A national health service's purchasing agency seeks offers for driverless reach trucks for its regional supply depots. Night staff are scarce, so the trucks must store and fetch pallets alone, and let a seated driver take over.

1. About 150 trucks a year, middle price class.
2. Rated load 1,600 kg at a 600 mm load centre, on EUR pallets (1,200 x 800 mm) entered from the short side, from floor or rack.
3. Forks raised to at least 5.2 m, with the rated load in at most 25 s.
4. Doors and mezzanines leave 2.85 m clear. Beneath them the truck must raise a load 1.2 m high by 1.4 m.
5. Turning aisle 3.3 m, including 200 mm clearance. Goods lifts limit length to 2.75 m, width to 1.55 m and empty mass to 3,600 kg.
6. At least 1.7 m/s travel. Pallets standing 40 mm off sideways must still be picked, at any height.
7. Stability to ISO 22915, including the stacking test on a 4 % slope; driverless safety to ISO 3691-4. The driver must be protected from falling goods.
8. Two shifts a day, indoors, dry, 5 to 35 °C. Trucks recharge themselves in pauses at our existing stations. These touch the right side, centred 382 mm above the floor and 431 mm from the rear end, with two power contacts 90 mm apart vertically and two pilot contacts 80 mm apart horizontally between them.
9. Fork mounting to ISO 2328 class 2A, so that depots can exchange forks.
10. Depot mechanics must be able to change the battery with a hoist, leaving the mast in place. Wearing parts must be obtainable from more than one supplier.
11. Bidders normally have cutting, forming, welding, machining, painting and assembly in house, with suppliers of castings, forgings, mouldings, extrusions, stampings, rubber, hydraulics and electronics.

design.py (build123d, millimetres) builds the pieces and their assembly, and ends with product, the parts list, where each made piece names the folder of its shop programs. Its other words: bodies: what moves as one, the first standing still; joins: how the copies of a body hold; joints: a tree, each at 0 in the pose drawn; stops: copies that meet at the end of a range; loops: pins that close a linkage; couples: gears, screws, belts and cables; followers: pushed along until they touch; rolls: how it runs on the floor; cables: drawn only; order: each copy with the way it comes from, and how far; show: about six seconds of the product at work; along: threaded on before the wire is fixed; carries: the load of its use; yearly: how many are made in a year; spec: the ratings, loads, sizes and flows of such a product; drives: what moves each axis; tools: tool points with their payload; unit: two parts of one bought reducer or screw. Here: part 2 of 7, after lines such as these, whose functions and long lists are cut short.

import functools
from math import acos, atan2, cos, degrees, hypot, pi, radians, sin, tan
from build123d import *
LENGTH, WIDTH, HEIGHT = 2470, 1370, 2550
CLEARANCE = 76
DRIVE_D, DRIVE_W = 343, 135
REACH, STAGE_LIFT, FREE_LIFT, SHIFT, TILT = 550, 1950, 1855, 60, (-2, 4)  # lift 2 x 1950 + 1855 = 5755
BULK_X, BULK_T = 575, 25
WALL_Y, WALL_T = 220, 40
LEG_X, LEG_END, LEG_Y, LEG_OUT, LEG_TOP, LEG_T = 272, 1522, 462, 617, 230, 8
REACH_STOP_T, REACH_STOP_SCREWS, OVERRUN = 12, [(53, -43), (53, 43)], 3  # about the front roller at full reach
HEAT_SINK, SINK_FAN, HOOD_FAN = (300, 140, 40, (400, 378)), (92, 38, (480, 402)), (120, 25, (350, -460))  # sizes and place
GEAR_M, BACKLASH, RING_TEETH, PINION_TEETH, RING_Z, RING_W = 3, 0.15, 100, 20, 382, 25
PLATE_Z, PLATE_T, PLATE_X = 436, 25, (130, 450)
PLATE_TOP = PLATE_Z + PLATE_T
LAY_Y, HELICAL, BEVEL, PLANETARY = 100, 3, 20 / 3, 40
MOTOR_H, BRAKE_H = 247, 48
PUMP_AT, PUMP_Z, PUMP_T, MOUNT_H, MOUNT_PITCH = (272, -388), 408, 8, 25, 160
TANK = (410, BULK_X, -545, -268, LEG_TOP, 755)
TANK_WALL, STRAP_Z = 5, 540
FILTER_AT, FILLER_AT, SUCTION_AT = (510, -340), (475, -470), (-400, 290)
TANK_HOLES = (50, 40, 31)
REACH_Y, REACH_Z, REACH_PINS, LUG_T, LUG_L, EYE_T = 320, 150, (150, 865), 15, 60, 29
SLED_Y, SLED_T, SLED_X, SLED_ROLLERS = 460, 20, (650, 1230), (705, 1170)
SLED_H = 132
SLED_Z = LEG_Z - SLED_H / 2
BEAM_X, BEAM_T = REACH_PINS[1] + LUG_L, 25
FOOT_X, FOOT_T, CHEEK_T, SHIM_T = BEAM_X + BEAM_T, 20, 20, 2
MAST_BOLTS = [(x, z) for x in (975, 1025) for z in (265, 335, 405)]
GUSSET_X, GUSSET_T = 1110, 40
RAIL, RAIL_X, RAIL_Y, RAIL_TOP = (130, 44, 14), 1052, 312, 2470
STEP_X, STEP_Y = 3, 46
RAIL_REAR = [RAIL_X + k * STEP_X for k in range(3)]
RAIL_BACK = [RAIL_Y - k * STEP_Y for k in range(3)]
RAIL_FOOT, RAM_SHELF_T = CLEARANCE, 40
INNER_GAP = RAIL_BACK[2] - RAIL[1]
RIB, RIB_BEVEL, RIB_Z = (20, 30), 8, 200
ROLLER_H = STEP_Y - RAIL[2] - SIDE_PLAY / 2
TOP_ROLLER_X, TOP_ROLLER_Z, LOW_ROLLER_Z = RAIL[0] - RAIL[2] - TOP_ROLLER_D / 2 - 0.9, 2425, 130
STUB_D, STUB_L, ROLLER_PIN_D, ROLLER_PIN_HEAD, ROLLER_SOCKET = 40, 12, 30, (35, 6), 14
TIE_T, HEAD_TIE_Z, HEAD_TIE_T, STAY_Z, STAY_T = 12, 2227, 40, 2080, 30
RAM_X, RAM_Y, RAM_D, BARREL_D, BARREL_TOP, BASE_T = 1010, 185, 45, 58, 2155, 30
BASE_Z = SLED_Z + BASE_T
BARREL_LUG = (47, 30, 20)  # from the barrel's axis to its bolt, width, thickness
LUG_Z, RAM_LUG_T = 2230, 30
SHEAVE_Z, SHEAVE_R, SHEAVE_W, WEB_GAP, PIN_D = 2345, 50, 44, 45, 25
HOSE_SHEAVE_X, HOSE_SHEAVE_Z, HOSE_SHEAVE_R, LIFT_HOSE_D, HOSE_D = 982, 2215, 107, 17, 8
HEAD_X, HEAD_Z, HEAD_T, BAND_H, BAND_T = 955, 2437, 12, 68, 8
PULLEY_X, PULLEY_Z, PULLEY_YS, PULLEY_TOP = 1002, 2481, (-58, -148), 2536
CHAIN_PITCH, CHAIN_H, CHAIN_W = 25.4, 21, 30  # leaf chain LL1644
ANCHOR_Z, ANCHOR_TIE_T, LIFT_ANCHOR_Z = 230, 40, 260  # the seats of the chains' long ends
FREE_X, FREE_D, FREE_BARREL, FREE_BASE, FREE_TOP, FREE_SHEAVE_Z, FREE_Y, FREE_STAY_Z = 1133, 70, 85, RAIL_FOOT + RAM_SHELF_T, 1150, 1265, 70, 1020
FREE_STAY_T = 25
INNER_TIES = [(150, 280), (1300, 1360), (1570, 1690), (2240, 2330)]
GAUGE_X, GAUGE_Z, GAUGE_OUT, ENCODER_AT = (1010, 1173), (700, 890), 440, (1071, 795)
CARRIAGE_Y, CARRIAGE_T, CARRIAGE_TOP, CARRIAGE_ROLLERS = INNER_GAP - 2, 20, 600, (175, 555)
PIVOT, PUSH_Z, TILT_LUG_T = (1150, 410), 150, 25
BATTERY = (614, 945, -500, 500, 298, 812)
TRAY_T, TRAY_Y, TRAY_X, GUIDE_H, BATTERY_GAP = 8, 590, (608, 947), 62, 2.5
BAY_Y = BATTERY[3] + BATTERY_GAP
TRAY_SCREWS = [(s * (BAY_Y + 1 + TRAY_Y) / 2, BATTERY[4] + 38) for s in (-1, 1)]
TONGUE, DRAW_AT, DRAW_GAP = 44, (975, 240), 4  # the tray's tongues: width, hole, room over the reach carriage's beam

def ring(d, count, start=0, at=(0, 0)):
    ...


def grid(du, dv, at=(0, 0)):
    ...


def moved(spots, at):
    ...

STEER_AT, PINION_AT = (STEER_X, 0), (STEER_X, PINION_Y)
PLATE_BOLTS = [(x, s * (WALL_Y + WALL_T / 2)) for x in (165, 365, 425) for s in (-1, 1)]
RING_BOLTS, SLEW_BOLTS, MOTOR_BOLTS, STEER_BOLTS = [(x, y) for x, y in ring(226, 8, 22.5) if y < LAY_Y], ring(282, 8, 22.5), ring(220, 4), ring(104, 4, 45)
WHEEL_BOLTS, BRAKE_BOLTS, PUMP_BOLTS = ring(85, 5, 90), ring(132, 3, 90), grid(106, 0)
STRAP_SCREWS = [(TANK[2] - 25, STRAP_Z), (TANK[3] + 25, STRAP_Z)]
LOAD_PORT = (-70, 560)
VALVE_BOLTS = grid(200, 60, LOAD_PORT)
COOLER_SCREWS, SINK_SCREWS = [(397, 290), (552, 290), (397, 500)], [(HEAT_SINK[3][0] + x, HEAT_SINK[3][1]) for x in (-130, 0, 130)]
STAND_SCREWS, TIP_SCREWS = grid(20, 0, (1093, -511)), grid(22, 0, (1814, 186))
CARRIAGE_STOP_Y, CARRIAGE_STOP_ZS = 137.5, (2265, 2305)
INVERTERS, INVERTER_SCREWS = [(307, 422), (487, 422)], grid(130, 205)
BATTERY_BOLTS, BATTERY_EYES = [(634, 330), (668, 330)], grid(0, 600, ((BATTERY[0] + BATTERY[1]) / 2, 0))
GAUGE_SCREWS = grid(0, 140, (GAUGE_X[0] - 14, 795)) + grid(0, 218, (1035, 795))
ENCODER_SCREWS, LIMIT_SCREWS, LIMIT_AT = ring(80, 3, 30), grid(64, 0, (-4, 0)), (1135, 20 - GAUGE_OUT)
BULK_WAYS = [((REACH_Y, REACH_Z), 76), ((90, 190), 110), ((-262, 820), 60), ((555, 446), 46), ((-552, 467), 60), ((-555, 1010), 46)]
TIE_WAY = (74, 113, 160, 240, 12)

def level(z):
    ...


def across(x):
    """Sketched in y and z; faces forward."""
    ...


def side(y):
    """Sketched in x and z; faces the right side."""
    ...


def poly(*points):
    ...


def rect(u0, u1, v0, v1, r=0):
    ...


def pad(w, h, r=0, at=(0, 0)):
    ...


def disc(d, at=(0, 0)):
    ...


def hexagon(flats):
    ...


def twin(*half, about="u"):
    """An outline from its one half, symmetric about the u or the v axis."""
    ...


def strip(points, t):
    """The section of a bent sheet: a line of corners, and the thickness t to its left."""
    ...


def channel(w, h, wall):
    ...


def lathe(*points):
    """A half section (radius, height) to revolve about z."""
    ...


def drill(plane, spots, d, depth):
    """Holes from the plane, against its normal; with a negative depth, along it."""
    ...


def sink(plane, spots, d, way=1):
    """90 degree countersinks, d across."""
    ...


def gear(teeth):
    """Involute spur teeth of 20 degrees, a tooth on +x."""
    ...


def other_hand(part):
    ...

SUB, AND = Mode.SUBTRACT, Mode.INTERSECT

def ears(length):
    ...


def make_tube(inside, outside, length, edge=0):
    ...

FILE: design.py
def make_battery_guide():
    z = BATTERY[4]
    with BuildPart() as p:
        extrude(side(0) * rect(TRAY_X[0], TRAY_X[1], z, z + GUIDE_H), TRAY_T)
        drill(side(0), BATTERY_BOLTS, 13.5, -TRAY_T)
    return p.part


def make_tray_rib():
    with BuildPart() as p:
        extrude(across(0) * poly((0, 0), (-50, 0), (-50, 20), (-8, GUIDE_H), (0, GUIDE_H)), TRAY_T)
    return p.part


def make_tray_horn():
    """Guards the tray's front corner."""
    x, z = TRAY_X[1], BATTERY[4] + GUIDE_H
    with BuildPart() as p:
        extrude(side(0) * poly((765, LEG_TOP), (x + TRAY_T, LEG_TOP), (x + TRAY_T, z), (x - 10, z, 30), (785, LEG_TOP + 62, 45), (765, LEG_TOP + 35)), TRAY_T)
    return p.part


def make_tray_end():
    with BuildPart() as p:
        extrude(across(TRAY_X[1]) * rect(BAY_Y + 1, TRAY_Y, LEG_TOP, BATTERY[4] + GUIDE_H), TRAY_T)
        drill(across(TRAY_X[1]), TRAY_SCREWS[1:], 9, -TRAY_T)
    return p.part


STAND_Y, REACH_SWITCH = 492, (1098, 341)


def make_switch_stand():
    """It is unscrewed before the battery is drawn out."""
    x, z = REACH_SWITCH
    with BuildPart() as p:
        extrude(across(x - 55) * strip([(3 - STAND_Y, z + 11), (3 - STAND_Y, LEG_TOP, 6), (-STAND_Y - 30, LEG_TOP)], -3), 70)
        extrude(side(0) * poly((x - 55, z + 11), (x - 25, LEG_TOP + 15), (x - 25, LEG_TOP), (x - 55, LEG_TOP)), WIDTH, mode=SUB)
        drill(side(-STAND_Y), [REACH_SWITCH], 12.5, 3)
        drill(level(LEG_TOP), STAND_SCREWS, 6.6, -3)
    return p.part


def make_proximity_switch(nose):
    with BuildPart() as p:
        extrude(hexagon(17), 4)
        extrude(level(10) * disc(12), -10 - nose)
    return p.part


# ---------------------------------------------------------------- Drive, steering, hydraulic supply
SLEW_PILOT, GEAR_PILOT, MOTOR_SEATS = (264, 4, 12), 200, [(STEER_AT, 130), (PINION_AT, 70)]


def make_drive_plate():
    """The seats of both motors and of the slewing ring are cut in one set-up."""
    top, (pilot, depth, groove) = level(PLATE_TOP), SLEW_PILOT
    with BuildPart() as p:
        extrude(top * rect(*PLATE_X, -WALL_Y - WALL_T, WALL_Y + WALL_T, 12), -PLATE_T)
        for at, d in MOTOR_SEATS:
            drill(top, [at], d, PLATE_T)
        extrude(level(PLATE_Z) * (disc(pilot, STEER_AT) - disc(pilot - 2 * groove, STEER_AT)), depth, mode=SUB)
        drill(top, PLATE_BOLTS, 13.5, PLATE_T)
        drill(top, moved(SLEW_BOLTS, STEER_AT), 11, PLATE_T)
        drill(top, moved(MOTOR_BOLTS, STEER_AT), 10, PLATE_T)
        drill(top, moved(STEER_BOLTS, PINION_AT), 8, PLATE_T)
    return p.part


def make_ring_gear():
    with BuildPart() as p:
        extrude(gear(RING_TEETH), RING_W)
        drill(level(RING_W), [(0, 0)], GEAR_PILOT, RING_W)
        drill(level(RING_W), RING_BOLTS, 11, RING_W)
    return p.part


PINION_Z, PINION_W, PINION_H, PINION_SEAT = RING_Z - 1, RING_W + 2, 40, 10
PINION_HUB, PINION_RECESS = 44, 34
PINION_BORE, KEY_W, KEY_TO = 25, 8, 15.8  # DIN 6885 keyway


def make_pinion():
    with BuildPart() as p:
        extrude(gear(PINION_TEETH), PINION_W)
        extrude(disc(PINION_HUB), PINION_H)
        drill(level(0), [(0, 0)], PINION_BORE, -PINION_H)
        drill(level(0), [(0, 0)], PINION_RECESS, -PINION_SEAT)
        extrude(rect(0, KEY_TO, -KEY_W / 2, KEY_W / 2), PINION_H, mode=SUB)
    return p.part


SLEW_Z = RING_Z + RING_W


def make_slew_inner():
    with BuildPart() as p:
        revolve(lathe((100, 0), (128, 0), (128, 9), (132, 13), (132, 16), (128, 20), (128, 26), (100, 26)))
        drill(level(26), RING_BOLTS, 11, 26)
        drill(level(26), RING_BOLTS, 17.5, 11)
    return p.part


def make_slew_outer():
    h, pilot = PLATE_Z - SLEW_Z, SLEW_PILOT[0] / 2 - 0.1
    with BuildPart() as p:
        revolve(lathe((128.05, 3), (155, 3), (155, h), (pilot, h), (pilot, h + 2.5), (pilot - 0.5, h + 3), (128.05, h + 3), (128.05, 20.05), (132.05, 16.05), (132.05, 12.95), (128.05, 8.95)))
        drill(level(h), SLEW_BOLTS, 10, h - 3)
    return p.part


AXLE_Z, MESH_Z, FLANGE_Y = DRIVE_D / 2, 356, 35


def gear_train(play):
    """Sections of the gearbox's input, lay shaft and output, with the wheels at their pitch sizes"""
    e, r = play, LAY_Y / (1 + HELICAL)
    return (lathe((0, MESH_Z - e), (r - 0.2 + e, MESH_Z - e), (r - 0.2 + e, MESH_Z + 18 + e), (20 + e, MESH_Z + 18 + e), (20 + e, 425), (0, 425)),
            lathe((0, 255 - e), (15 + e, 255 - e), (15 + e, MESH_Z - e), (LAY_Y - r + e, MESH_Z - e), (LAY_Y - r + e, MESH_Z + 18 + e), (0, MESH_Z + 18 + e)),
            lathe((0, 55), (30 + e, 55), (30 + e, LAY_Y + 15.2 - e), (100 + e, LAY_Y + 15.2 - e), (100 + e, LAY_Y + 35 + e), (0, LAY_Y + 35 + e)))


OUTPUT = Pos(0, 0, AXLE_Z) * Rot(-90, 0, 0)


def make_gearbox():
    (first, lay, out), r, top = gear_train(0.05), GEAR_PILOT / 2 - 0.02, SLEW_Z + 10
    with BuildPart() as p:
        extrude(level(348) * disc(262), RING_Z - 348)
        extrude(level(348) * disc(168, (0, LAY_Y)), RING_Z - 348 - 2)
        revolve(lathe((0, RING_Z), (r, RING_Z), (r, top - 1), (r - 1, top), (0, top)))  # centres the ring gear and the slewing ring
        extrude(side(148) * poly((-110, 61, 109), (110, 61, 109), (110, 230, 80), (62, 349), (-62, 349), (-110, 230, 80)), 75)
        extrude(side(73) * disc(110, (0, AXLE_Z)), 17)
        for place, shape in ((Pos(), first), (Pos(0, LAY_Y), lay), (OUTPUT, out)):
            add(place * Solid.revolve(shape, 360, Axis.Z), mode=SUB)
        drill(level(RING_Z), RING_BOLTS, 10, 22)
        drill(level(top), [(0, LAY_Y - 20)], 6, top - MESH_Z - 14)  # breather
    return p.part


def make_gear_input():
    with BuildPart() as p:
        revolve(gear_train(0)[0])
        spline_socket(level(425), 40)
    return p.part


def make_lay_shaft():
    with BuildPart() as p:
        revolve(gear_train(0)[1])
    return p.part


def make_gear_output():
    with BuildPart() as p:
        revolve(gear_train(0)[2])
        extrude(level(FLANGE_Y) * disc(120), 20)
        extrude(level(FLANGE_Y) * disc(50), -12)
        drill(level(FLANGE_Y), WHEEL_BOLTS, 14, -20)
    return p.part


def make_drive_rim():
    w = DRIVE_W / 2
    with BuildPart() as p:
        revolve(lathe((25.05, FLANGE_Y - 15), (122, FLANGE_Y - 15), (122, -w), (135, -w), (135, w), (122, w), (122, FLANGE_Y), (25.05, FLANGE_Y)))
        drill(level(FLANGE_Y), WHEEL_BOLTS, 15.5, 15)
    return p.part


TERMINAL_PITCH = 22
DRIVE_TERMINALS, PUMP_TERMINALS = Plane((100, 0, 100), x_dir=(0, 1, 0), z_dir=(1, 0, 0)), Plane((0, 0, 175), x_dir=(0, 0, 1), z_dir=(1, 1, 0)).offset(100)


def rotor_section(height, shaft, core, play=0):
    return lathe((0, shaft[0]), (14 + play, shaft[0]), (14 + play, 30 - play), (core + 10 * play, 30 - play), (core + 10 * play, height - 30 + play), (14 + play, height - 30 + play), (14 + play, shaft[1]), (0, shaft[1]))


def make_stator(height, flange, spots, hole, rods, terminals, *seats):
    """An upright induction motor: two end shields, the upper one slotted, four tie rods and a board with three terminals."""
    with BuildPart() as p:
        extrude(flange, 14)
        revolve(lathe((0, -10), (64.95, -10), (64.95, 1), (95, 1), (95, 55), (88, 55), (88, height - 62), (95, height - 62), (95, height, 6), (0, height)))
        for z in (40, height - 62):
            extrude([level(z) * disc(24, at) for at in ring(196, 4, rods)], 15)
        extrude([level(55) * disc(8, at) for at in ring(200, 4, rods)], height - 117)
        extrude(terminals.offset(-6) * pad(3 * TERMINAL_PITCH + 4, 24, 3), -16)
        extrude([terminals * disc(12, (k * TERMINAL_PITCH, 0)) for k in (-1, 0, 1)], -6)
        with Locations(level(height - 28)), PolarLocations(95, 24):
            Box(12, 11, 30, mode=SUB)
        revolve(rotor_section(height, (-20, height + 1), 55, 0.05), mode=SUB)
        drill(level(14), spots, hole, 14)
        for seat in seats:
            drill(*seat)
    return p.part


SPLINE_TEETH, SPLINE, SPLINE_LEAD = 6, (23, 28, 6), 1  # ISO 14 spline 6 x 23 x 28: root, outside, tooth width
SPLINE_SHAFT = [size - play for size, play in zip(SPLINE, (0.04, 0.3, 0.08))]  # a sliding fit, f7, a11 and d10, greased with MoS2 paste


def spline(root, outside, width):
    teeth = [Rot(0, 0, k * 360 / SPLINE_TEETH) * rect(0, outside, -width / 2, width / 2) for k in range(SPLINE_TEETH)]
    return (disc(root) + teeth) & disc(outside)


def spline_socket(mouth, depth):
    extrude(mouth * spline(*SPLINE), -depth, mode=SUB)
    sink(mouth, [(0, 0)], SPLINE[0] + 2 * SPLINE_LEAD)


def make_rotor(height, shaft):
    """What stands out of the motor is splined, so that it slides home without force on any bearing."""
    gaps = disc(SPLINE[1] + 2) - spline(*SPLINE_SHAFT)
    with BuildPart() as p:
        revolve(rotor_section(height, shaft, 55))
        chamfer([p.edges().sort_by(Axis.Z)[end] for end in (0, -1)], SPLINE_LEAD)
        extrude(level(-24) * gaps, -60, mode=SUB)
        extrude(level(height + 3) * gaps, 60, mode=SUB)
    return p.part


def make_brake_disc():
    """Floats on the motor's spline, between the brake's two faces."""
    with BuildPart() as p:
        extrude(disc(110), 10)
        spline_socket(level(0).rotated((180, 0, 0)), 10)
    return p.part


def make_brake():
    """Spring-applied, with the encoder in its lid."""
    with BuildPart() as p:
        revolve(lathe((58, 0), (75, 0), (75, BRAKE_H, 3), (30, BRAKE_H), (30, BRAKE_H + 18, 3), (0, BRAKE_H + 18), (0, 40), (15, 40), (15, 16.1), (55.5, 16.1), (55.5, 5.9), (15, 5.9), (15, 0)))
        drill(level(BRAKE_H), BRAKE_BOLTS, 6.6, BRAKE_H)
    return p.part


STEER_TIP, STEER_SHOULDER = PINION_Z + PINION_SEAT + 0.5 - PLATE_TOP, PINION_Z + PINION_H - PLATE_TOP


def steer_shaft(play=0):
    r = PINION_BORE / 2 - 0.02 + play
    return lathe((0, STEER_TIP), (r, STEER_TIP), (r, STEER_SHOULDER), (16 + play, STEER_SHOULDER), (16 + play, 20 - play), (35 + play, 20 - play), (35 + play, 94 + play), (0, 94 + play))


def steer_rotor(play=0):
    return lathe((0, 94.5 - 10 * play), (8 + play, 94.5 - 10 * play), (8 + play, 125 - play), (30 + play, 125 - play), (30 + play, 205 + play), (0, 205 + play))


def make_steer_motor():
    with BuildPart() as p:
        extrude(pad(92, 92, 8), 12)
        revolve(lathe((0, -8), (34.95, -8), (34.95, 1), (42, 1), (42, 100), (55, 100), (55, 135), (51, 135), (51, 190), (55, 190), (55, 228, 5), (28, 228), (28, 246, 3), (0, 246)))
        revolve(steer_shaft(0.05), mode=SUB)
        revolve(steer_rotor(0.05), mode=SUB)
        drill(level(12), STEER_BOLTS, 9, 12)
    return p.part


def make_steer_output():
    with BuildPart() as p:
        revolve(steer_shaft())
        extrude(level(STEER_TIP + 2) * rect(0, KEY_TO - 0.3, -KEY_W / 2 + 0.02, KEY_W / 2 - 0.02), 25)
        drill(level(STEER_TIP), [(0, 0)], 10, -26)
    return p.part


def make_steer_rotor():
    with BuildPart() as p:
        revolve(steer_rotor())
    return p.part


PUMP_PILOT = (82.55, 6)  # SAE A two-bolt flange


def pump_shaft(play=0):
    return lathe((0, -105 - play), (10 + play, -105 - play), (10 + play, -60 - play), (22 + play, -60 - play), (22 + play, -20 + play), (0, -20 + play))


def make_pump():
    with BuildPart() as p:
        extrude(pad(130, 96, 46), -14)
        extrude(disc(PUMP_PILOT[0] - 0.04), PUMP_PILOT[1] - 0.5)
        extrude(pad(84, 100, 14), -115)
        extrude(side(62) * disc(32, (0, -70)), 124)
        revolve(pump_shaft(0.05), mode=SUB)
        drill(level(PUMP_PILOT[1]), [(0, 0)], 29, 30)
        drill(level(0), PUMP_BOLTS, 11, 14)
    return p.part


def make_pump_shaft():
    """Its socket takes the motor's shaft."""
    with BuildPart() as p:
        revolve(pump_shaft())
        spline_socket(level(-20), 33)
    return p.part


def make_mount():
    """Rubber buffer 36 x 25, M8 stud below and M8 hole above."""
    with BuildPart() as p:
        extrude(disc(36), MOUNT_H)
        extrude(disc(8), -10)
        drill(level(MOUNT_H), [(0, 0)], 8, 14)
    return p.part


def tank_body(wall):
    x0, x1, y0, y1, z0, z1 = TANK
    with BuildPart() as p:
        extrude(level(z0 + wall) * rect(x0 + wall, x1 - wall, y0 + wall, y1 - wall), z1 - z0 - 2 * wall)
        fillet(p.edges(), 22 - wall)
    return p.part


def make_tank():
    with BuildPart() as p:
        add(tank_body(0))
        add(tank_body(TANK_WALL), mode=SUB)
        drill(level(TANK[5]), [FILTER_AT], TANK_HOLES[0], 2 * TANK_WALL)
        drill(level(TANK[5]), [FILLER_AT], TANK_HOLES[1], 2 * TANK_WALL)
        drill(across(TANK[0]), [SUCTION_AT], TANK_HOLES[2], -2 * TANK_WALL)
    return p.part


def make_tank_strap():
    x, _, a, b = TANK[:4]
    with BuildPart() as p:
        extrude(level(STRAP_Z - 20) * strip([(BULK_X - 3, a - 42), (BULK_X - 3, a - 3, 3), (x - 3, a - 3, 7), (x - 3, b + 3, 7), (BULK_X - 3, b + 3, 3), (BULK_X - 3, b + 42)], -3), 40)
        drill(across(BULK_X), STRAP_SCREWS, 9, 3)
    return p.part


TANK_STOP_SCREWS = grid(40, 0, (-480, TANK[5] + 28))


def make_tank_stop():
    with BuildPart() as p:
        extrude(side(-450) * strip([(BULK_X, TANK[5] + 42), (BULK_X, TANK[5], 6), (BULK_X - 50, TANK[5])], -3), 60)
        drill(across(BULK_X), TANK_STOP_SCREWS, 9, 3)
    return p.part


SEAL_WALL, SEAL_FLANGE = 3, 3


def make_plug(neck, depth, head, height):
    """Return filter, filler cap or suction spigot; its bead sits behind the seal."""
    r, bead = neck / 2, -SEAL_FLANGE - TANK_WALL - 2.5
    with BuildPart() as p:
        revolve(lathe((0, -depth), (r - 1, -depth), (r, 1 - depth), (r, bead - 4), (r + 0.7, bead), (r, bead), (r, 0), (head / 2, 0), (head / 2, height, 4), (0, height)))
    return p.part


def make_grommet(hole, wall, sheet, squeeze):
    """Top-hat rubber, drawn free: it is squeezed by so much on each face. z = 0 is the wall's outer face."""
    r, bore = hole / 2 + squeeze, hole / 2 - wall - squeeze
    with BuildPart() as p:
        revolve(lathe((bore, SEAL_FLANGE), (r + 3, SEAL_FLANGE, 1), (r + 3, 0), (r, 0), (r, -sheet - 1), (r - 1, -sheet - 2), (bore, -sheet - 2)))
    return p.part


def make_valve_block():
    y, z = VALVE_BOLTS[0][0] + 100, VALVE_BOLTS[0][1] + 30
    with BuildPart() as p:
        extrude(across(BULK_X) * pad(230, 90, 4, (y, z)), -70)
        for k in range(5):
            extrude(level(z + 45) * disc(36, (BULK_X - 35, y - 84 + 42 * k)), 62)
            extrude(level(z - 45) * disc(22, (BULK_X - 35, y - 84 + 42 * k)), -18)
        drill(across(BULK_X), VALVE_BOLTS, 9, 70)
        drill(across(BULK_X - 70), [LOAD_PORT], 14, -16)
    return p.part


def make_pressure_sensor():
    """On the lift line, it weighs the load."""
    with BuildPart() as p:
        extrude(disc(14), -12)
        extrude(hexagon(22), 10)
        extrude(disc(19), 32)
        extrude(disc(12), 42)
    return p.part


COOLER_T = 10


def make_cooler():
    """The aluminium plate that carries the inverters."""
    top = level(LEG_TOP + COOLER_T)
    with BuildPart() as p:
        extrude(top * rect(227, BULK_X - 6, 276, 540, 10), -COOLER_T)
        drill(top, COOLER_SCREWS, 9, COOLER_T)
        drill(top, SINK_SCREWS, 5.5, COOLER_T)
        sink(top, SINK_SCREWS, 11.2)
        drill(top, [spot for at in INVERTERS for spot in moved(INVERTER_SCREWS, at)], 6, COOLER_T)
    return p.part


def make_heat_sink():
    """Under the cooler plate, on heat-conducting paste."""
    length, width, height, at = HEAT_SINK
    with BuildPart() as p:
        extrude(level(LEG_TOP) * pad(length, width, 0, at), -13)
        extrude([level(LEG_TOP) * pad(length, 2, 0, (at[0], at[1] + k * (width - 2) / 12)) for k in range(-6, 7)], -height)
        drill(level(LEG_TOP), SINK_SCREWS, 5, 12)
    return p.part

def make_fan(size, depth, screws=()):
    """With its finger guards; the impeller is left out"""
    with BuildPart() as p:
        extrude(pad(size, size, 6), -depth)
        drill(level(0), [(0, 0)], size - 4, depth)
        extrude(disc(0.35 * size), -depth)
        for z in (0, 2 - depth):
            extrude([level(z) * pad(size - 1, 2), level(z) * pad(2, size - 1)], -2)
            extrude([level(z) * (disc(k * size + 2) - disc(k * size - 2)) for k in (0.55, 0.75)], -2)
        if screws:
            drill(level(0), screws, 4, 12)
    return p.part


def make_inverter():
    with BuildPart() as p:
        extrude(pad(150, 225, 6), 10)
        extrude(pad(140, 180, 10), 62)
        extrude([level(62) * disc(16, (x, -65)) for x in range(-52, 53, 26)], 14)
        extrude(level(62) * pad(48, 28, 3, (0, 60)), 16)
        drill(level(10), INVERTER_SCREWS, 6.6, 10)
    return p.part


def make_unit(length, width, height, _=None):
    """A boxed unit with two ears, and sockets in its lid."""
    with BuildPart() as p:
        extrude(pad(length + 30, min(width, 40), 3), 3)
        extrude(pad(length, width, 4), height)
        extrude([level(height) * disc(12, at) for at in grid(length / 2, 0)], 8)
        drill(level(3), ears(length), 5.5, 3)
    return p.part


# ---------------------------------------------------------------- Reach carriage
CHEEK_Y = RAIL_Y + FOOT_T + SHIM_T
SLED_TOP = SLED_Z + SLED_H


def make_sled_side():
    """Its inner face is at y = 0."""
    spots = [(x, 0) for x in SLED_ROLLERS]
    with BuildPart() as p:
        extrude(side(0) * rect(*SLED_X, -SLED_H / 2, SLED_H / 2, 15), SLED_T)
        drill(side(0), spots, STUB_D, -SLED_T)
    return p.part


def make_sled_beam():
    y, top = SLED_Y - SLED_T, BATTERY[4] - TRAY_T - DRAW_GAP
    with BuildPart() as p:
        extrude(across(BEAM_X) * twin((y, SLED_Z), (y, SLED_TOP), (y - 60, top), about="v"), BEAM_T)
        drill(across(BEAM_X), [BULK_WAYS[1][0]], 90, -BEAM_T)
        drill(level(top), grid(0, 2 * DRAW_AT[1], (BEAM_X + BEAM_T / 2, 0)), 8, 20)  # for drawing the battery tray out
    return p.part


def cheek_outline():
    return poly((FOOT_X, SLED_Z), (RAIL_X + RAIL[0], SLED_Z), (RAIL_X + RAIL[0], 640), (1060, 640), (1050, 450, 110), (FOOT_X, 435))


def make_cheek():
    with BuildPart() as p:
        extrude(side(0) * cheek_outline(), CHEEK_T)
        drill(side(0), MAST_BOLTS, 17.5, -CHEEK_T)
    return p.part


def make_mast_shim():
    """Picked from 1 to 3 thick, to fill what welding leaves between cheek and foot plate."""
    with BuildPart() as p:
        extrude(side(0) * rect(FOOT_X + 2, 1048, 240, 430, 5), SHIM_T)
        drill(side(0), MAST_BOLTS, 18, -SHIM_T)
    return p.part


def make_gusset():
    a, b = CHEEK_Y + CHEEK_T, SLED_Y - SLED_T
    with BuildPart() as p:
        extrude(across(GUSSET_X) * poly((a, SLED_Z), (b, SLED_Z), (b, 395), (a + 22, 480, 260), (a + 8, 640), (a, 640)), GUSSET_T)
    return p.part


def make_saddle():
    """Fills the corner behind the gusset."""
    a = CHEEK_Y + CHEEK_T
    with BuildPart() as p:
        extrude(across(GUSSET_X) * poly((a, 345), (a + 62, 345), (a + 62, 385), (a + 15, 435, 90), (a + 6, 520), (a, 520)), -50)
    return p.part


BUFFER = (80, 60, 40)


def make_buffer_block():
    with BuildPart() as p:
        extrude(pad(*BUFFER[:2], 3), BUFFER[2])
    return p.part


def make_roller(d):
    """The main ring of a combined track roller."""
    with BuildPart() as p:
        revolve(lathe((27.05, 3), (d / 2, 3, 1), (d / 2, 29, 1), (27.05, 29), (27.05, 22.05), (32.05, 22.05), (32.05, 9.95), (27.05, 9.95)))
    return p.part


def make_roller_hub(stub):
    """The side roller in its nose stands on an eccentric, which sets it 1.5 in or out. The stub is let into a bore and welded; a hub without one takes a pin."""
    r = STUB_D / 2 - 0.05
    with BuildPart() as p:
        revolve(lathe((0, 0), (27, 0), (27, 10), (32, 10), (32, 22), (27, 22), (27, 29), (15, 29), (13, ROLLER_H), (0, ROLLER_H)))
        if stub:
            revolve(lathe((0, 0), (r, 0), (r, 1 - STUB_L), (r - 1, -STUB_L), (0, -STUB_L)))
            extrude(level(-STUB_L) * hexagon(8), 8, mode=SUB)
        else:
            drill(level(0), [(0, 0)], ROLLER_PIN_D, -ROLLER_SOCKET)
            drill(level(0), [(0, 0)], 12, -29)
    return p.part


ROLLER_PIN_L = RAIL[2] + ROLLER_SOCKET - 0.5


def make_roller_pin():
    """Goes through the outer rail into a head roller, once the stages are nested, and takes that roller's load."""
    r, (head, t) = ROLLER_PIN_D / 2 - 0.02, ROLLER_PIN_HEAD
    with BuildPart() as p:
        revolve(lathe((6.5, t), (head / 2 - 0.5, t), (head / 2, t - 0.5), (head / 2, 0), (r, 0), (r, 1 - ROLLER_PIN_L), (r - 1, -ROLLER_PIN_L), (6.5, -ROLLER_PIN_L)))
    return p.part


def make_barrel(bore, outside, base, top, gland, rod):
    """Along z from 0; base and gland are the lengths of its closed ends."""
    with BuildPart() as p:
        revolve(lathe((0, 0), (outside / 2 - 1, 0), (outside / 2, 1), (outside / 2, top, 2), (rod / 2 + 0.05, top), (rod / 2 + 0.05, top - gland), (bore / 2 + 0.05, top - gland), (bore / 2 + 0.05, base), (0, base)))
    return p.part


def make_piston(bore, rod, base, length, end):
    with BuildPart() as p:
        revolve(lathe((0, base), (bore / 2, base), (bore / 2, base + length), (rod / 2, base + length), (rod / 2, end), (0, end)))
    return p.part


REACH_L = REACH_PINS[1] - REACH_PINS[0]


def make_reach_barrel():
    with BuildPart() as p:
        add(Pos(0, 0, 45) * make_barrel(50, 60, 10, REACH + 75, 35, 30))
        extrude(across(-EYE_T / 2) * poly((-24, -24, 23), (24, -24, 23), (24, 46), (-24, 46)), EYE_T)
        drill(across(EYE_T), [(0, 0)], 25.05, 2 * EYE_T)
    return p.part


def make_reach_rod():
    with BuildPart() as p:
        add(make_piston(50, 30, 55, 30, REACH_L - 35))
        extrude(across(-EYE_T / 2) * poly((-24, REACH_L - 36), (24, REACH_L - 36), (24, REACH_L + LUG_L - 0.1), (-24, REACH_L + LUG_L - 0.1)), EYE_T)
        drill(across(EYE_T), [(0, REACH_L)], 25.05, 2 * EYE_T)
    return p.part


def make_shoulder_screw(d, length, thread, depth):
    """z = 0 is the shoulder that it seats on."""
    with BuildPart() as p:
        revolve(lathe((0, -depth), (thread / 2, -depth), (thread / 2, 0), (d / 2 - 0.02, 0), (d / 2 - 0.02, length), (0.72 * d, length), (0.72 * d, length + 0.45 * d, 1), (0, length + 0.45 * d)))
        extrude(level(length + 0.45 * d) * hexagon(round(d / 2)), -0.35 * d, mode=SUB)
    return p.part


# ---------------------------------------------------------------- Mast
def rail(stage, hand):
    """A channel with its back at y = 0; hand is 1 on the right and -1 on the left."""
    wall, length = RAIL[2], RAIL_TOP - RAIL_FOOT
    top, low = [(hand * (TOP_ROLLER_X - RAIL[0] / 2), TOP_ROLLER_Z - RAIL_FOOT)], [(-hand * STEP_X, LOW_ROLLER_Z - RAIL_FOOT)]
    with BuildPart() as p:
        extrude(channel(*RAIL), length)
        drill(side(0), top * (stage < 2) + low * (stage > 0), STUB_D if stage else ROLLER_PIN_D, wall)
    return p.part


def make_right_outer_rail():
    return rail(0, 1)


def make_left_outer_rail():
    return rail(0, -1)


def make_right_middle_rail():
    return rail(1, 1)


def make_left_middle_rail():
    return rail(1, -1)


def make_right_inner_rail():
    return rail(2, 1)


def make_left_inner_rail():
    return rail(2, -1)


def make_rib():
    """Stands on a rail's back, y = 0. The welds fill its two bevels and are dressed flush, so that the next rail and the roller pass.
    The top roller of the stage outside runs on it, at 990 MPa under the rated load, so it is of hard steel."""
    (w, h), b = RIB, RIB_BEVEL
    with BuildPart() as p:
        extrude(twin((w / 2 - b, 0), (w / 2, b), (w / 2, h), about="v"), RAIL_TOP - RIB_Z)
    return p.part


def make_foot_plate():
    with BuildPart() as p:
        extrude(side(0) * cheek_outline(), FOOT_T)
        drill(side(0), MAST_BOLTS, 16, -FOOT_T)
    return p.part


RAMS, STAY_BOLTS = grid(0, 2 * RAM_Y, (RAM_X, 0)), grid(0, 2 * (RAM_Y + BARREL_LUG[0]), (RAM_X, 0))
PASS_X = RAIL_REAR[1] - TIE_T - 2  # what rises with the middle stage stays ahead of this


def make_base_plate():
    with BuildPart() as p:
        extrude(level(BASE_Z) * rect(FOOT_X, PASS_X, -RAIL_Y, RAIL_Y), -BASE_T)
        drill(level(BASE_Z), RAMS, 13.5, BASE_T)
    return p.part


def make_roller_pad():
    with BuildPart() as p:
        extrude(side(0) * rect(RAIL_X + 10, RAIL_X + RAIL[0], HEAD_TIE_Z, RAIL_TOP - 4), 25)
        drill(side(0), [(RAIL_X + TOP_ROLLER_X, TOP_ROLLER_Z)], 36, -25)
    return p.part


GUIDE_Y, GUIDE_Z, SWITCH_BRACKET = 290, 1050, (935, 130, 250)
HOME_SWITCH, HOME_NOSE, HOME_WAY = (RAM_Y, HEAD_TIE_Z + 55), 34, (905, RAM_Y)


def make_head_tie():
    front, lip = RAIL_X + RAIL[0], RAIL_Y - RAIL[1]
    with BuildPart() as p:
        extrude(level(HEAD_TIE_Z) * twin((835, 140, 30), (820, 190, 30), (820, 370, 95), (1080, 370, 100), (front, 335), (front, RAIL_Y), (RAIL_X, RAIL_Y), (RAIL_X, lip), (PASS_X - 3, lip), (PASS_X - 3, 218),
                                         (965, 218, 20), (965, 120)), -HEAD_TIE_T)
        drill(level(HEAD_TIE_Z), [(RAM_X, s * (RAM_Y + SHEAVE_R)) for s in (-1, 1)] + [(RAM_X, GUIDE_Y)], 17.5, HEAD_TIE_T)
        drill(level(HEAD_TIE_Z), [HOME_WAY], 17.5, HEAD_TIE_T)
    return p.part


def ram_stay(*outside):
    """A lift cylinder's head lies in its mouth, and is bolted to it by a lug."""
    lip = RAIL_Y - RAIL[1]
    with BuildPart() as p:
        extrude(level(STAY_Z) * poly((968, 170), (PASS_X, 170), (PASS_X, lip), (RAIL_X, lip), (RAIL_X, RAIL_Y), *outside), -STAY_T)
        extrude(level(STAY_Z) * rect(RAM_X, PASS_X, 170, RAM_Y + 12), -STAY_T, mode=SUB)
        drill(level(STAY_Z), RAMS[1:], BARREL_D + 1, STAY_T)
        drill(level(STAY_Z), STAY_BOLTS[1:], 13.5, STAY_T)
    return p.part


def make_right_stay():
    with BuildPart() as p:
        add(other_hand(ram_stay((1125, RAIL_Y), (1110, 345, 20), (968, 345, 30))))
        drill(level(STAY_Z), [(985, -290)], 13.5, STAY_T)
    return p.part


def make_left_stay():
    return ram_stay((1030, RAIL_Y), (1030, 260, 10), (968, 260, 25))


def make_guide_lug():
    with BuildPart() as p:
        extrude(level(GUIDE_Z) * poly((RAIL_X, RAIL_Y - RAIL[1]), (RAIL_X, RAIL_Y), (RAM_X - 22, RAIL_Y, 15), (RAM_X - 22, RAIL_Y - RAIL[1], 15)), -TIE_T)
        drill(level(GUIDE_Z), [(RAM_X, GUIDE_Y)], 17.5, TIE_T)
    return p.part


def make_tie_gusset():
    with BuildPart() as p:
        extrude(across(968 - TIE_T) * poly((-130, HEAD_TIE_Z - HEAD_TIE_T), (-280, HEAD_TIE_Z - HEAD_TIE_T), (-280, STAY_Z - STAY_T), (-170, STAY_Z - STAY_T)), TIE_T)
    return p.part


def make_switch_bracket():
    x, a, b = SWITCH_BRACKET
    with BuildPart() as p:
        extrude(across(x) * poly((a, HEAD_TIE_Z), (b, HEAD_TIE_Z), (b, HEAD_TIE_Z + 70, 10), (a, HEAD_TIE_Z + 70, 10)), 5)
        drill(across(x), [HOME_SWITCH, (a + 20, HOME_SWITCH[1])], 12.5, -5)
    return p.part


def make_gauge_plate():
    with BuildPart() as p:
        extrude(side(-RAIL_Y) * rect(GAUGE_X[0] - 28, GAUGE_X[1], GAUGE_Z[0] - 28, GAUGE_Z[1] + 28, 8), 6)
        drill(side(-RAIL_Y), GAUGE_SCREWS, 6, -6)
    return p.part


def make_gauge():
    """The drum case of the draw-wire height gauge."""
    face = side(-RAIL_Y - 6)
    with BuildPart() as p:
        extrude(face * rect(GAUGE_X[0] - 26, GAUGE_X[1], GAUGE_Z[0] - 26, GAUGE_Z[1] + 26, 6), 4)
        extrude(face * rect(*GAUGE_X, *GAUGE_Z, 3), GAUGE_OUT - RAIL_Y - 6)
        drill(face, GAUGE_SCREWS, 6.6, -4)
        drill(side(-GAUGE_OUT), moved(ENCODER_SCREWS, ENCODER_AT), 4, 10)
        drill(level(GAUGE_Z[1]), moved(LIMIT_SCREWS, LIMIT_AT), 4, 10)
    return p.part


def make_gauge_encoder():
    with BuildPart() as p:
        revolve(lathe((0, 0), (47, 0), (47, 6, 1), (34, 6), (34, 10), (22, 10), (22, 52, 3), (0, 52)))
        extrude(Rot(0, 0, 15) * side(20) * Pos(0, 32) * hexagon(10), -8)  # cable gland
        drill(level(6), ENCODER_SCREWS, 4.5, 6)
        drill(level(52), [(10, 0)], 5, 2)
    return p.part


def make_limit_switch():
    """The height gauge's wire runs in its roller's groove and holds the lever over; a slack or broken wire lets it go, and the lift stops."""
    with BuildPart() as p:
        extrude(side(15) * poly((-30, 0), (22, 0), (22, 38), (-12, 38)), 30)
        extrude(side(-5) * pad(10, 45, 4, (12, 52)), 6)
        extrude(side(5) * disc(26, (12, 76)), 28)
        extrude(side(-15) * (disc(28, (12, 76)) - disc(18, (12, 76))), 6, mode=SUB)
        extrude(pad(74, 30, 3, (-4, 0)), 3)
        drill(level(3), LIMIT_SCREWS, 4.5, 3)
        drill(side(-23), [(12, 76)], 12, 4)
        drill(side(-15), [(10, 28)], 7, 2)
    return p.part


def make_low_tie():
    with BuildPart() as p:
        extrude(across(RAIL_REAR[1]) * rect(-RAIL_BACK[1], RAIL_BACK[1], CLEARANCE, INNER_TIES[0][0]), -TIE_T)
    return p.part


def make_ram_lug():
    x, lip = RAIL_REAR[1], RAIL_BACK[1] - RAIL[1]
    with BuildPart() as p:
        extrude(level(LUG_Z) * poly((972, 152, 15), (x - 3, 152), (x - 3, lip), (x, lip), (x, RAIL_BACK[1]), (1032, RAIL_BACK[1]), (1032, 218), (972, 218, 15)), RAM_LUG_T)
        drill(level(LUG_Z), RAMS[1:], 17.5, -RAM_LUG_T)
    return p.part


def make_sheave_web():
    """One stands on each side of a sheave, between ram lug and head plate."""
    with BuildPart() as p:
        extrude(across(0) * rect(-25, 25, LUG_Z + RAM_LUG_T, HEAD_Z - HEAD_T), TIE_T)
        drill(across(TIE_T), [(0, SHEAVE_Z)], PIN_D, TIE_T)
    return p.part


KEEPER_BLOCK = (WEB_GAP, 50, 15)


def make_keeper_block():
    """Stands just over a sheave, so that a slack chain or hose cannot leave it."""
    with BuildPart() as p:
        extrude(pad(*KEEPER_BLOCK[:2]), KEEPER_BLOCK[2])
    return p.part


def make_hose_hanger():
    with BuildPart() as p:
        extrude(across(HOSE_SHEAVE_X) * twin((30, HOSE_SHEAVE_Z - 30, 25), (60, HEAD_Z - HEAD_T), about="v"), -TIE_T)
        drill(across(HOSE_SHEAVE_X), [(0, HOSE_SHEAVE_Z)], 20, TIE_T)
    return p.part


HEAD_LINE = [(RAIL_X - 8, RAIL_Y - 2), (HEAD_X, 224, 40), (HEAD_X, -224, 40), (RAIL_X - 8, 2 - RAIL_Y)]


def make_head_band():
    with BuildPart() as p:
        extrude(level(HEAD_Z - HEAD_T) * strip(HEAD_LINE, BAND_T), -BAND_H)
        drill(across(HEAD_X), grid(26, 0, (57, HEAD_Z - HEAD_T - BAND_H + 9)), 5.5, -BAND_T)
    return p.part


def make_head_plate():
    x, lip = RAIL_REAR[1], RAIL_BACK[1] - RAIL[1]
    with BuildPart() as p:
        extrude(level(HEAD_Z) * twin(HEAD_LINE[1], HEAD_LINE[0], (RAIL_X - 2, RAIL_Y - 8), (RAIL_X - 2, RAIL_BACK[1]), (x, RAIL_BACK[1]), (x, lip), (x - 5, lip), (x - 5, 150)), -HEAD_T)
        extrude(level(HEAD_Z) * rect(PULLEY_X + 6, x, PULLEY_YS[0] - 54, PULLEY_YS[0] + 54, 3), -HEAD_T, mode=SUB)
    return p.part


HEAD_RIB, HEAD_BEAD, HEAD_BAR_Y = (40, 15, 7, 350), (10, 25, 4, 400), 200  # round-edged flats: width, height, radius, length; their left end


def head_bar(w, h, r, length):
    with BuildPart() as p:
        extrude(pad(w, h, r), length)
    return p.part


def make_head_rib():
    return head_bar(*HEAD_RIB)


def make_head_bead():
    return head_bar(*HEAD_BEAD)


def make_pulley_bracket():
    a, b = PULLEY_YS[1] - 35, PULLEY_YS[0] + 30
    with BuildPart() as p:
        extrude(side(b) * strip([(PULLEY_X + 30, PULLEY_TOP), (PULLEY_X, PULLEY_TOP, 10), (PULLEY_X, HEAD_Z)], 5), b - a)
        extrude([across(PULLEY_X) * rect(*span, HEAD_Z - 20, PULLEY_Z - 16, 8) for span in ((a - 20, a + 55), (b - 50, b + 20))], 5, mode=SUB)
        drill(across(PULLEY_X), [(y, PULLEY_Z) for y in PULLEY_YS], 10, -5)
    return p.part


def make_pulley_ear():
    """A lashing eye."""
    y = PULLEY_YS[1] + 22
    with BuildPart() as p:
        extrude(across(PULLEY_X + 30) * poly((y - 12, PULLEY_TOP - 5), (y + 12, PULLEY_TOP - 5), (y + 12, HEIGHT, 11), (y - 12, HEIGHT, 11)), 5)
        drill(across(PULLEY_X + 30), [(y, HEIGHT - 10)], 6.6, -5)
    return p.part


# Bore, outside radius, width, and a groove (from, to, root radius) for each line
PULLEY = (12, 40, 35, [(2, 33, 35)])
HOSE_PULLEY = (PIN_D, 54, 20, [(2, 11, 45), (13, 18, 49)])
HOSE_SHEAVE = (PIN_D, HOSE_SHEAVE_R, 48, [(3, 21, 90), (24, 33, 98), (36, 45, 98)])
PULLEY_W, HOSE_PULLEY_W, HOSE_SHEAVE_W = PULLEY[2], HOSE_PULLEY[2], HOSE_SHEAVE[2]


def pulley(bore, outside, w, grooves):
    with BuildPart() as p:
        revolve(lathe((bore / 2 + 0.1, 0), (outside, 0), (outside, w), (bore / 2 + 0.1, w)))
        for a, b, root in grooves:
            revolve(lathe((root, a), (outside + 1, a), (outside + 1, b), (root, b)), mode=SUB)
    return p.part


def make_pulley():
    return pulley(*PULLEY)


def make_hose_pulley():
    return pulley(*HOSE_PULLEY)


def make_hose_sheave():
    return pulley(*HOSE_SHEAVE)


def pin(length):
    r = PIN_D / 2 - 0.02
    with BuildPart() as p:
        revolve(lathe((0, 4), (15.5, 4), (16, 3.5), (16, 0), (r, 0), (r, 1 - length), (r - 1, -length), (0, -length)))
        drill(level(-length), [(0, 0)], 10, -26)
    return p.part


SHEAVE_PIN_L, CROSSHEAD_PIN_L = WEB_GAP + 2 * TIE_T, 2 * FREE_Y + SHEAVE_W + 2 * (HOSE_PULLEY_W + 1)


def make_sheave_pin():
    return pin(SHEAVE_PIN_L - 0.3)


def make_crosshead_pin():
    return pin(CROSSHEAD_PIN_L)


def make_sheave_race():
    w = SHEAVE_W / 2
    with BuildPart() as p:
        revolve(lathe((PIN_D / 2, -w), (20, -w), (20, -12), (24, -12), (24, 12), (20, 12), (20, w), (PIN_D / 2, w)))
    return p.part


def make_sheave():
    w, r = SHEAVE_W / 2 - 1, SHEAVE_R - CHAIN_H / 2 - 0.1
    with BuildPart() as p:
        revolve(lathe((20.05, -w), (54, -w), (54, 3 - w), (r, 3 - w), (r, w - 3), (54, w - 3), (54, w), (20.05, w), (20.05, 12.05), (24.05, 12.05), (24.05, -12.05), (20.05, -12.05)))
    return p.part


def make_lift_barrel(rod, outside, length, stroke):
    with BuildPart() as p:
        add(make_barrel(rod + 3, outside, 30, length, length - 30 - 20 - stroke, rod))
        drill(level(0), [(0, 0)], 12, -24)
    return p.part


BARREL_LUG_Z = STAY_Z + BATTERY_GAP - BASE_Z


def make_main_barrel():
    """The lug at its head points along y."""
    reach, width, t = BARREL_LUG
    with BuildPart() as p:
        add(make_lift_barrel(RAM_D, BARREL_D, BARREL_TOP - BASE_Z, STAGE_LIFT))
        extrude(level(BARREL_LUG_Z) * (rect(-width / 2, width / 2, 0, reach + width / 2, 6) - disc(BARREL_D - 2)), t)
        drill(level(BARREL_LUG_Z), [(0, reach)], 12, -t)
    return p.part


BAND_CLIP_ZS = (1290, 1382)


def make_band_clip():
    """Steel banding round the left lift cylinder; the home switch's lead is tied to it. Its buckle is left off"""
    return make_tube(BARREL_D, BARREL_D + 1.4, 20)


def make_lift_rod():
    end = LUG_Z - BASE_Z
    with BuildPart() as p:
        add(make_piston(RAM_D + 3, RAM_D, 30, 20, end))
        extrude(level(end) * disc(16), RAM_LUG_T + 11)
    return p.part


CROSSHEAD_H, GUARD_H, GUARD_T, GUARD_SCREWS = 64, 82, 20, grid(0, 56)


def make_free_rod():
    z, y = FREE_SHEAVE_Z - FREE_BASE, FREE_Y - SHEAVE_W / 2
    with BuildPart() as p:
        add(make_piston(FREE_D + 3, FREE_D, 30, 20, z - 30))
        extrude(side(y) * pad(FREE_D, CROSSHEAD_H, 20, (0, z)), 2 * y)
        drill(side(-y), [(0, z)], PIN_D, 2 * y)
        drill(level(z + CROSSHEAD_H / 2), GUARD_SCREWS, 8, 16)
    return p.part


def make_chain_guard():
    """On the crosshead, over both chains and both hose pulleys; the origin lies on the sheaves' axis."""
    y, chain, hose = FREE_Y + SHEAVE_W / 2, SHEAVE_R + CHAIN_H / 2 + 4.5, HOSE_PULLEY[1] + 3
    with BuildPart() as p:
        extrude(across(-GUARD_T / 2) * twin((42, CROSSHEAD_H / 2), (42, chain, 4), (y, chain, 4), (y, hose), (CROSSHEAD_PIN_L / 2, hose), (CROSSHEAD_PIN_L / 2, GUARD_H, 8), about="v"), GUARD_T)
        drill(level(GUARD_H), GUARD_SCREWS, 9, GUARD_H)
    return p.part


def inner_tie(k):
    with BuildPart() as p:
        extrude(across(RAIL_REAR[2]) * rect(-INNER_GAP, INNER_GAP, *INNER_TIES[k]), TIE_T)
        if k == 0:
            drill(across(RAIL_REAR[2]), ANCHOR_BOLTS, 13.5, -TIE_T)
            sink(across(RAIL_REAR[2] + TIE_T), ANCHOR_BOLTS, 26.88)
            extrude(across(RAIL_REAR[2]) * rect(*TIE_WAY), TIE_T, mode=SUB)
        if k == 3:
            drill(across(RAIL_REAR[2]), CARRIAGE_STOP_SCREWS, 10, -TIE_T)
    return p.part


ANCHOR_H, ANCHOR_PITCH = 50, 28
ANCHOR_BOLTS = grid(2 * (RAM_Y - SHEAVE_R), ANCHOR_PITCH, (0, LIFT_ANCHOR_Z - ANCHOR_H / 2))
CARRIAGE_STOP_SCREWS = [(y, z) for y in (-CARRIAGE_STOP_Y, CARRIAGE_STOP_Y) for z in CARRIAGE_STOP_ZS]


def make_foot_tie():
    return inner_tie(0)


def make_waist_tie():
    """The second one stands on the free stay, and takes the free chains' pull."""
    return inner_tie(1)


def make_chest_tie():
    return inner_tie(2)


def make_top_tie():
    return inner_tie(3)


CARRIAGE_STOP_T = 20


def make_carriage_stop():
    """Screwed to the top tie once the fork carriage is in; the tilt block meets its foot just past the free lift."""
    x = RAIL_REAR[2] + TIE_T
    with BuildPart() as p:
        extrude(across(x) * rect(-12.5, 12.5, PUSH_Z + 1 + TILT_W / 2 + FREE_LIFT + OVERRUN, INNER_TIES[3][1]), CARRIAGE_STOP_T)
        drill(across(x), [(0, z) for z in CARRIAGE_STOP_ZS], 11, -CARRIAGE_STOP_T)
    return p.part


def make_anchor_block():
    """The inner stage hangs by it on a lift chain's anchor; it passes the lift cylinder with 6 to spare."""
    front = RAIL_REAR[2] - RAM_X
    with BuildPart() as p:
        extrude(rect(-22, front, -15, 15), -ANCHOR_H)
        drill(level(0), [(0, 0)], 17.5, ANCHOR_H)
        drill(across(front), grid(0, ANCHOR_PITCH, (0, -ANCHOR_H / 2)), 12, 30)
    return p.part


def make_ram_shelf():
    with BuildPart() as p:
        extrude(level(FREE_BASE) * rect(RAIL_REAR[2], RAIL_REAR[2] + RAIL[0], -INNER_GAP, INNER_GAP), -RAM_SHELF_T)
        drill(level(FREE_BASE), [(FREE_X, 0)], 13.5, RAM_SHELF_T)
        sink(level(RAIL_FOOT), [(FREE_X, 0)], 26.88, -1)
    return p.part


def make_free_stay():
    x = RAIL_REAR[2]
    with BuildPart() as p:
        extrude(level(FREE_STAY_Z) * twin((x, INNER_GAP), (x + TIE_T, INNER_GAP), (x + TIE_T, 88), (1160, 88, 10), (1160, 48), (1182, 25, 20)), -FREE_STAY_T)
        drill(level(FREE_STAY_Z), [(FREE_X, 0)], FREE_BARREL + 1, FREE_STAY_T)
        drill(level(FREE_STAY_Z), grid(0, 2 * FREE_Y, (FREE_X - SHEAVE_R, 0)), 17.5, FREE_STAY_T)
    return p.part


def leaf_links(pins, bare=0):
    """Leaf chain through pin centres (u, v); it begins with an inner link. bare: the pins at both ends belong to the anchors."""
    w, r = CHAIN_W / 2, CHAIN_H / 2
    plate = lambda a, b: Face(Wire([Edge.make_three_point_arc(*[(x, y, 0) for x, y in arc]) for arc in (
        [(a + 4, r - 0.8), (a - r, 0), (a + 4, 0.8 - r)], [(a + 4, 0.8 - r), ((a + b) / 2, 2.5 - r), (b - 4, 0.8 - r)],
        [(b - 4, 0.8 - r), (b + r, 0), (b - 4, r - 0.8)], [(b - 4, r - 0.8), ((a + b) / 2, r - 2.5), (a + 4, r - 0.8)])]))
    solids = [Solid.extrude(level(-w - 2) * disc(8, at), (0, 0, 2 * w + 4)) for at in pins[bare:len(pins) - bare]]
    for k, (a, b) in enumerate(zip(pins, pins[1:])):
        link = Pos(*a) * Rot(0, 0, degrees(atan2(b[1] - a[1], b[0] - a[0]))) * plate(0, hypot(b[0] - a[0], b[1] - a[1]))
        solids += [Solid.extrude(level(z) * link, (0, 0, t)) for z, t in (((-w, 7), (w - 7, 7)) if k % 2 else ((7.5 - w, 2 * w - 15),))]
    return solids


def chain_stud(pin_at, seat, end):
    """An anchor from a chain's last pin: a block to the height seat, an M16 stud to the height end."""
    (u, v), w, r = pin_at, CHAIN_W / 2, CHAIN_H / 2
    way = 1 if seat > v else -1
    return [Solid.extrude(level(-w) * rect(u - r, u + r, v + way * 3, seat), (0, 0, 2 * w)), Solid.make_cylinder(8, abs(end - seat), Plane((u, seat, 0), z_dir=(0, way, 0)))]


ANCHOR_EYE, ANCHOR_STUD, CHAIN_WASHER = SHEAVE_Z - HEAD_TIE_Z - 4 * CHAIN_PITCH, 75, (17, 30, 3)
ANCHOR_NUT_H, LOCK_NUT_H = 14.8, 8
# From the sheave's axis down to the seats of the short and the long end; the links of the long leg
LIFT_CHAIN = (SHEAVE_Z - HEAD_TIE_Z, SHEAVE_Z - LIFT_ANCHOR_Z, 79)
FREE_CHAIN = (FREE_SHEAVE_Z - FREE_STAY_Z, FREE_SHEAVE_Z - ANCHOR_Z, 38)
# The long ends' anchors stand off their seats, between nuts, and take up 54 of a lift chain (2.4 %) and 35 of a free chain (2.6 %)
LIFT_STUD, FREE_STUD = 145, 130


def fixed_leg(short):
    """A chain's pins from the short end's anchor up to a sheave at the origin."""
    return [(-SHEAVE_R, -k * CHAIN_PITCH) for k in range(round((short - ANCHOR_EYE) / CHAIN_PITCH), -1, -1)]


def make_lift_chain():
    """Over a sheave at the origin."""
    short, _, links = LIFT_CHAIN
    wrap = [((SHEAVE_R + 0.4) * cos(radians(a)), (SHEAVE_R + 0.4) * sin(radians(a))) for a in range(150, 0, -30)]
    pins = fixed_leg(short) + wrap + [(SHEAVE_R, -k * CHAIN_PITCH) for k in range(links + 1)]
    with BuildPart() as p:
        add(leaf_links(pins, 1))
        drill(level(CHAIN_W / 2), [pins[0], pins[-1]], 8.1, CHAIN_W)
    return p.part


def make_free_chain():
    """The links that stand still on the inner stage."""
    pins = fixed_leg(FREE_CHAIN[0])
    with BuildPart() as p:
        add(leaf_links(pins, 1))
        drill(level(CHAIN_W / 2), pins[:1], 8.1, CHAIN_W)
    return p.part


def make_chain_anchor(stud):
    """A clevis for a chain's end; the origin is its shoulder."""
    w, r, eye = CHAIN_W / 2, CHAIN_H / 2, ANCHOR_EYE
    with BuildPart() as p:
        extrude(level(-w) * poly((-r, 0), (r, 0), (r, eye + r, r - 0.5), (-r, eye + r, r - 0.5)), 2 * w)
        extrude(rect(-r, r, eye - r - 0.5, eye + r), w - 7, both=True, mode=SUB)
        extrude(disc(8, (0, eye)), w + 2, both=True)
        extrude(side(0) * disc(16), stud)
    return p.part


def make_guide_chain():
    """The chain that hangs from the head tie on the left; it is drawn taut between two anchors and carries nothing"""
    span = HEAD_TIE_Z - HEAD_TIE_T - GUIDE_Z
    pins = [(0, -22 - k * CHAIN_PITCH) for k in range(int((span - 40) / CHAIN_PITCH) + 1)]
    with BuildPart() as p:
        add(leaf_links(pins) + chain_stud(pins[0], 0, HEAD_TIE_T + 18) + chain_stud(pins[-1], -span, -span - TIE_T - 22))
    return p.part


# ---------------------------------------------------------------- Fork carriage, tilt frame, carrier, forks
CARRIAGE_X = RAIL_REAR[2] + RAIL[0] / 2
CARRIAGE_IN = CARRIAGE_Y - CARRIAGE_T
TILT_BOLTS = [(1090, 136), (1090, 166), (1146, 198)]
TILT_RAM_D, TILT_PIN_D, TILT_BUSH_D, TILT_FLANGE, KEEPER_AT = 50, 40, 44, (68, 4), (27, 0)
TILT_FACE, PUSH_PAD, DOME_R = 1192, (50, 46, 4), 200


def make_right_roller_plate():
    inside, spots = side(-CARRIAGE_IN), [(CARRIAGE_X, z) for z in CARRIAGE_ROLLERS]
    with BuildPart() as p:
        extrude(inside * poly((1073, 120), (TILT_FACE, 120), (TILT_FACE, 300), (1186, 330), (1186, 500, 6), (1206, 500), (1206, CARRIAGE_TOP), (1073, CARRIAGE_TOP, 30)), CARRIAGE_T)
        drill(inside, spots, STUB_D, -CARRIAGE_T)
        drill(inside, [PIVOT], TILT_BUSH_D, -CARRIAGE_T)
        drill(inside, TILT_BOLTS, 12, -CARRIAGE_T)
    return p.part


def make_left_roller_plate():
    return other_hand(make_right_roller_plate())


SELECTOR, SELECTOR_H, SELECTOR_SCREWS = (1188, 1222, 44), 50, grid(0, 64, (1200, 0))  # rear, front, half width


def make_anchor_tie():
    with BuildPart() as p:
        extrude(level(ANCHOR_Z) * twin((1185, 26), (1163, 49), (1163, CARRIAGE_IN), (TILT_FACE, CARRIAGE_IN), (TILT_FACE, 106), (1215, 98)), -ANCHOR_TIE_T)
        drill(level(ANCHOR_Z), grid(0, 2 * FREE_Y, (FREE_X + SHEAVE_R, 0)), 17.5, ANCHOR_TIE_T)
        drill(level(ANCHOR_Z), SELECTOR_SCREWS, 6, 16)
    return p.part


def make_carriage_tie():
    with BuildPart() as p:
        extrude(across(1196) * rect(-CARRIAGE_IN, CARRIAGE_IN, 500, CARRIAGE_TOP), 10)
    return p.part
